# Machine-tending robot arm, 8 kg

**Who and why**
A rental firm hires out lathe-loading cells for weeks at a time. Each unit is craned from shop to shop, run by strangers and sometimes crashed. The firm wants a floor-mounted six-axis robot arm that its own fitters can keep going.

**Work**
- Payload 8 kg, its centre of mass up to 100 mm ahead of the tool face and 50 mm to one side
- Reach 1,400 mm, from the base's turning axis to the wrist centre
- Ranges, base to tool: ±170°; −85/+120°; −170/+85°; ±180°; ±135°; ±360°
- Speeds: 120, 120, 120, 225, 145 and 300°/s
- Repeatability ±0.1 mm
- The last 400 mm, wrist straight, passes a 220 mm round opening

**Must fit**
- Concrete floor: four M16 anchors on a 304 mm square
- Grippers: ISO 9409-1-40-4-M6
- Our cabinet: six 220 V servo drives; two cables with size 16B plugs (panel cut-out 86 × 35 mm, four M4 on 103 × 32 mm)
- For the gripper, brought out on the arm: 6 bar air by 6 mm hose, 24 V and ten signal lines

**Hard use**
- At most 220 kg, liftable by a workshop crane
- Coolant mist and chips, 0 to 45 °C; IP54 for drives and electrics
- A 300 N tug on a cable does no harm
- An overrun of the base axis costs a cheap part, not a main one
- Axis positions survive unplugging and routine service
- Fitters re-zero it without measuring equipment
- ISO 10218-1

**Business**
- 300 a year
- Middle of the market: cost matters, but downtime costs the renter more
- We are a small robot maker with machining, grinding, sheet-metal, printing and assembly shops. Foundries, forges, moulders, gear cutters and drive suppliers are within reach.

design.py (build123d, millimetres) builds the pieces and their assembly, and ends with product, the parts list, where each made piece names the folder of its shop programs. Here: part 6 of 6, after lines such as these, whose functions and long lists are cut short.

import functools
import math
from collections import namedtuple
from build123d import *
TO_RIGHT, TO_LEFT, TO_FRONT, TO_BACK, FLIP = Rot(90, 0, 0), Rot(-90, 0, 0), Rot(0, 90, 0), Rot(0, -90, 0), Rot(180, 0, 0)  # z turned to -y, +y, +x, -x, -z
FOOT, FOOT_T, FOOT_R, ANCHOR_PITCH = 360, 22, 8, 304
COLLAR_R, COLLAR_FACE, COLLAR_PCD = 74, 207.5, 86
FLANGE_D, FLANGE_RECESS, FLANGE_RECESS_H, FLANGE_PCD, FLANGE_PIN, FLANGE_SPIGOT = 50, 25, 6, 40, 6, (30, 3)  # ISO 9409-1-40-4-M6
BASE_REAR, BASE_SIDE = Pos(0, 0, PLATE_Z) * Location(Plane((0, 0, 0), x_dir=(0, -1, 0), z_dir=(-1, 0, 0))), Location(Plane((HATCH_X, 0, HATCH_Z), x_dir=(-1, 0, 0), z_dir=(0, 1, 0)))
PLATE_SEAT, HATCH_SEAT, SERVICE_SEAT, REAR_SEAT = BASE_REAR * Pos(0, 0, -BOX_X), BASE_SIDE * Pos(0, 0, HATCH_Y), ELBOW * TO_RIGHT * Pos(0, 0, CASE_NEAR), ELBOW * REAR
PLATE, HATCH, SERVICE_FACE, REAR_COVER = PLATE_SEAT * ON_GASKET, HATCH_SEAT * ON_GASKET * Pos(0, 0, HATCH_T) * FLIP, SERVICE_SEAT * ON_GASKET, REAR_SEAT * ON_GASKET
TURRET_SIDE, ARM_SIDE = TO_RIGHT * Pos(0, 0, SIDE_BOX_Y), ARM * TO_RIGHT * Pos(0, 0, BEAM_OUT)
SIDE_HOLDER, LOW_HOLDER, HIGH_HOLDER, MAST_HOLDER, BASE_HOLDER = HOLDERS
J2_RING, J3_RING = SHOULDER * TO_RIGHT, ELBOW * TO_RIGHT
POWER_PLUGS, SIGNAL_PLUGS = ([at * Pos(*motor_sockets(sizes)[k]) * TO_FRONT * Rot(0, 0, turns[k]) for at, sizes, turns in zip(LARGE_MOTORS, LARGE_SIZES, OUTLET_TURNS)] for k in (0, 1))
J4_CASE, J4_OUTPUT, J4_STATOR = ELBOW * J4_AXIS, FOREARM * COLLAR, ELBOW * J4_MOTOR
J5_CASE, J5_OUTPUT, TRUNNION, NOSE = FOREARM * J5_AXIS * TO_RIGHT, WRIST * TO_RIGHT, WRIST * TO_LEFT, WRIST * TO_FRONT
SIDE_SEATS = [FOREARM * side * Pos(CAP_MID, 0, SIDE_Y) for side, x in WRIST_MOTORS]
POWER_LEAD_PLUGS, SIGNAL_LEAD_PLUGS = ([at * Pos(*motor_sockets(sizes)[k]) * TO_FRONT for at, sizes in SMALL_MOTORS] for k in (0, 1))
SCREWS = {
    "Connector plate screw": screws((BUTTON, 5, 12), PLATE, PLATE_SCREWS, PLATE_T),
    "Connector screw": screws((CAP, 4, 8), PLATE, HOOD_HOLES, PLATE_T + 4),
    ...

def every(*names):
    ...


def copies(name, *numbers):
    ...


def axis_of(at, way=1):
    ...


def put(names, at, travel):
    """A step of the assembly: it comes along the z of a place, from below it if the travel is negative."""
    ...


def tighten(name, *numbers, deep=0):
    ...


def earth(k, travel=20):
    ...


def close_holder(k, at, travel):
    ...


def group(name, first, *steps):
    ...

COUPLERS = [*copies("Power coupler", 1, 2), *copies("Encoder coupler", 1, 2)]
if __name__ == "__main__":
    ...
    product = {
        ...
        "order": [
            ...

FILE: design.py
            # the wrist's motors go in with their leads plugged; the leads are drawn out at the neck, and the bush is closed round them and pushed in
            group("forearm", "Forearm-1", put("J5 seal-1", TRUNNION, 25), put("@wrist housing", J4_OUTPUT, 120), put("@J5 reducer", J5_CASE, 50), tighten("J5 case screw"),
                  tighten("J5 output screw"), put("@trunnion", TRUNNION, 60), tighten("Trunnion screw"),
                  put("Nose O-ring-1", NOSE, 15), put("@nose", NOSE, 60), tighten("Nose screw"), put("J6 case O-ring-1", NOSE, 15), put(["J6 case-1", "J6 output-1", "J6 wave generator-1"], NOSE, 30), tighten("J6 case screw"),
                  put("Shaft end washer-5", NOSE, 40), tighten("Shaft end screw", 5), put("@tool flange", NOSE, 20), tighten("Flange screw"),
                  *[step for k, at in enumerate((J5_CASE, TRUNNION), 1) for step in (
                      put(f"Wrist pulley-{k}", at, 20), put(f"Shaft end washer-{k + 2}", at, 10), tighten("Shaft end screw", k + 2), put(f"@J{k + 4} motor", at, 120),
                      {"put": [f"J{k + 4} belt-1"], "in_place": "wound"}, tighten(f"J{k + 4} plate screw"))],
                  put("Cable bush-1", J4_OUTPUT, -110)),
            put("@forearm", J4_OUTPUT, 20),
            *[{"put": [screw], "path": [list(Plane(at).z_dir * 30), list((at.position - (J4_OUTPUT * Pos(0, 0, COLLAR_FACE)).position) * 2)]} for screw, at in zip(every("Collar screw"), SCREWS["Collar screw"].places)],
            *[step for k, side in enumerate(("Right", "Left"), 1) for step in (put(f"Side gasket-{k}", SIDE_SEATS[k - 1], 40), put(f"Side cover-{k}", SIDE_SEATS[k - 1], 40), tighten(f"{side} cover screw"))],
            # the harness, with the service plate, the hood and the upper conduit threaded on it, is drawn in from the elbow down to the base; each holder is then closed round it
            group("service plate", "Service plate-1", put("Hood bush-1", SERVICE_FACE, -15), put("Swivel ring-1", SERVICE_FACE, 20), put("Conduit hood-1", SERVICE_FACE, 20), tighten("Hood screw"),
                  put(["Tool socket-1", "Socket cap-1"], SERVICE_FACE, 30), tighten("Socket screw"), put(["Air fitting-2", "Air collar-2"], SERVICE_FACE, 30), put("Air nut-2", SERVICE_FACE, -20)),
            put("Service gasket-1", SERVICE_FACE, 20), put("@service plate", SERVICE_FACE, 30), tighten("Service plate screw"),
            put(["Small power plug-1", "Small encoder plug-1"], POWER_LEAD_PLUGS[0], 15), put("Coupler holder-1", REAR_SEAT, 100), tighten("Coupler holder screw"),
            {"put": COUPLERS, "path": [axis_of(J3_RING, 9), axis_of(REAR_SEAT, 30)]}, put("Coupler cap-1", J3_RING, 20), tighten("Coupler cap screw"),
            *close_holder(3, ARM_SIDE, 80), *close_holder(2, ARM_SIDE, 80), *close_holder(1, TURRET_SIDE, 80),
            *[put(f"{name} plug-{k}", at, 20) for name, plugs in (("Power", POWER_PLUGS), ("Encoder", SIGNAL_PLUGS)) for k, at in enumerate(plugs, 1)],
            put("Turret cover-1", TO_RIGHT, 20), tighten("Turret cover screw"), put("Rear gasket-1", REAR_SEAT, 120), put("Rear cover-1", REAR_SEAT, 120), tighten("Rear cover screw"), put("Arm cover-1", ARM_SIDE, 20), tighten("Arm cover screw"),
            group("connector plate", "Connector plate-1", put(["Connector housing-1", "Signal housing-1"], PLATE, 30), tighten("Connector screw"), put(["Air fitting-1", "Air collar-1"], PLATE, 30), put("Air nut-1", PLATE, -20), *earth(1),
                  put("Harness bracket-1", PLATE, -20), tighten("Bracket screw"), *close_holder(5, BASE_HOLDER, 40)),
            # as the plate goes in, the leads are drawn back up the tube; the mast's holder is closed last, with 5 mm of slack under it
            put("Connector gasket-1", PLATE, 20), put("@connector plate", PLATE, 160), tighten("Connector plate screw"), *close_holder(4, MAST_HOLDER, 40), put(["Connector hood-1", "Signal hood-1"], PLATE, 40),
            group("battery hatch", "Battery hatch-1", put(copies("Standoff", 1, 2, 3, 4), HATCH, -15), put("Battery board-1", HATCH, 20), tighten("Board screw")),
            put("Hatch gasket-1", BASE_SIDE, 20), put("@battery hatch", BASE_SIDE, 50), tighten("Hatch screw"),
        ],
        "show": [
            {"move": {"J1": -70, "J2": 60, "J3": -10, "J4": 0, "J5": 13, "J6": 90}, "seconds": 1.4},
            {"move": {"J1": -70, "J2": 78, "J3": -4, "J4": 0, "J5": -11, "J6": 90}, "seconds": 0.6},
            {"move": {"J1": -50, "J2": 35, "J3": 5, "J4": 0, "J5": 15, "J6": 0}, "seconds": 0.8},
            {"move": {"J1": 100, "J2": 45, "J3": -5, "J4": 60, "J5": -20, "J6": -90}, "seconds": 1.5},
            {"move": {"J1": 100, "J2": 75, "J3": -35, "J4": 89, "J5": 29, "J6": -180}, "seconds": 0.8},
            {"move": {"J1": 0, "J2": 0, "J3": 0, "J4": 0, "J5": 0, "J6": 0}, "seconds": 1.4},
        ],
        "stands": False,
        "mounted": ["Base-1", *copies("Floor anchor", 1, 2, 3, 4)],
        "spec": {"grams": 170000, "volts": 220, "mates": [["Tool flange-1", f"PCD {FLANGE_PCD}"], ["Base-1", f"holes {ANCHOR_PITCH}"]]},
    }
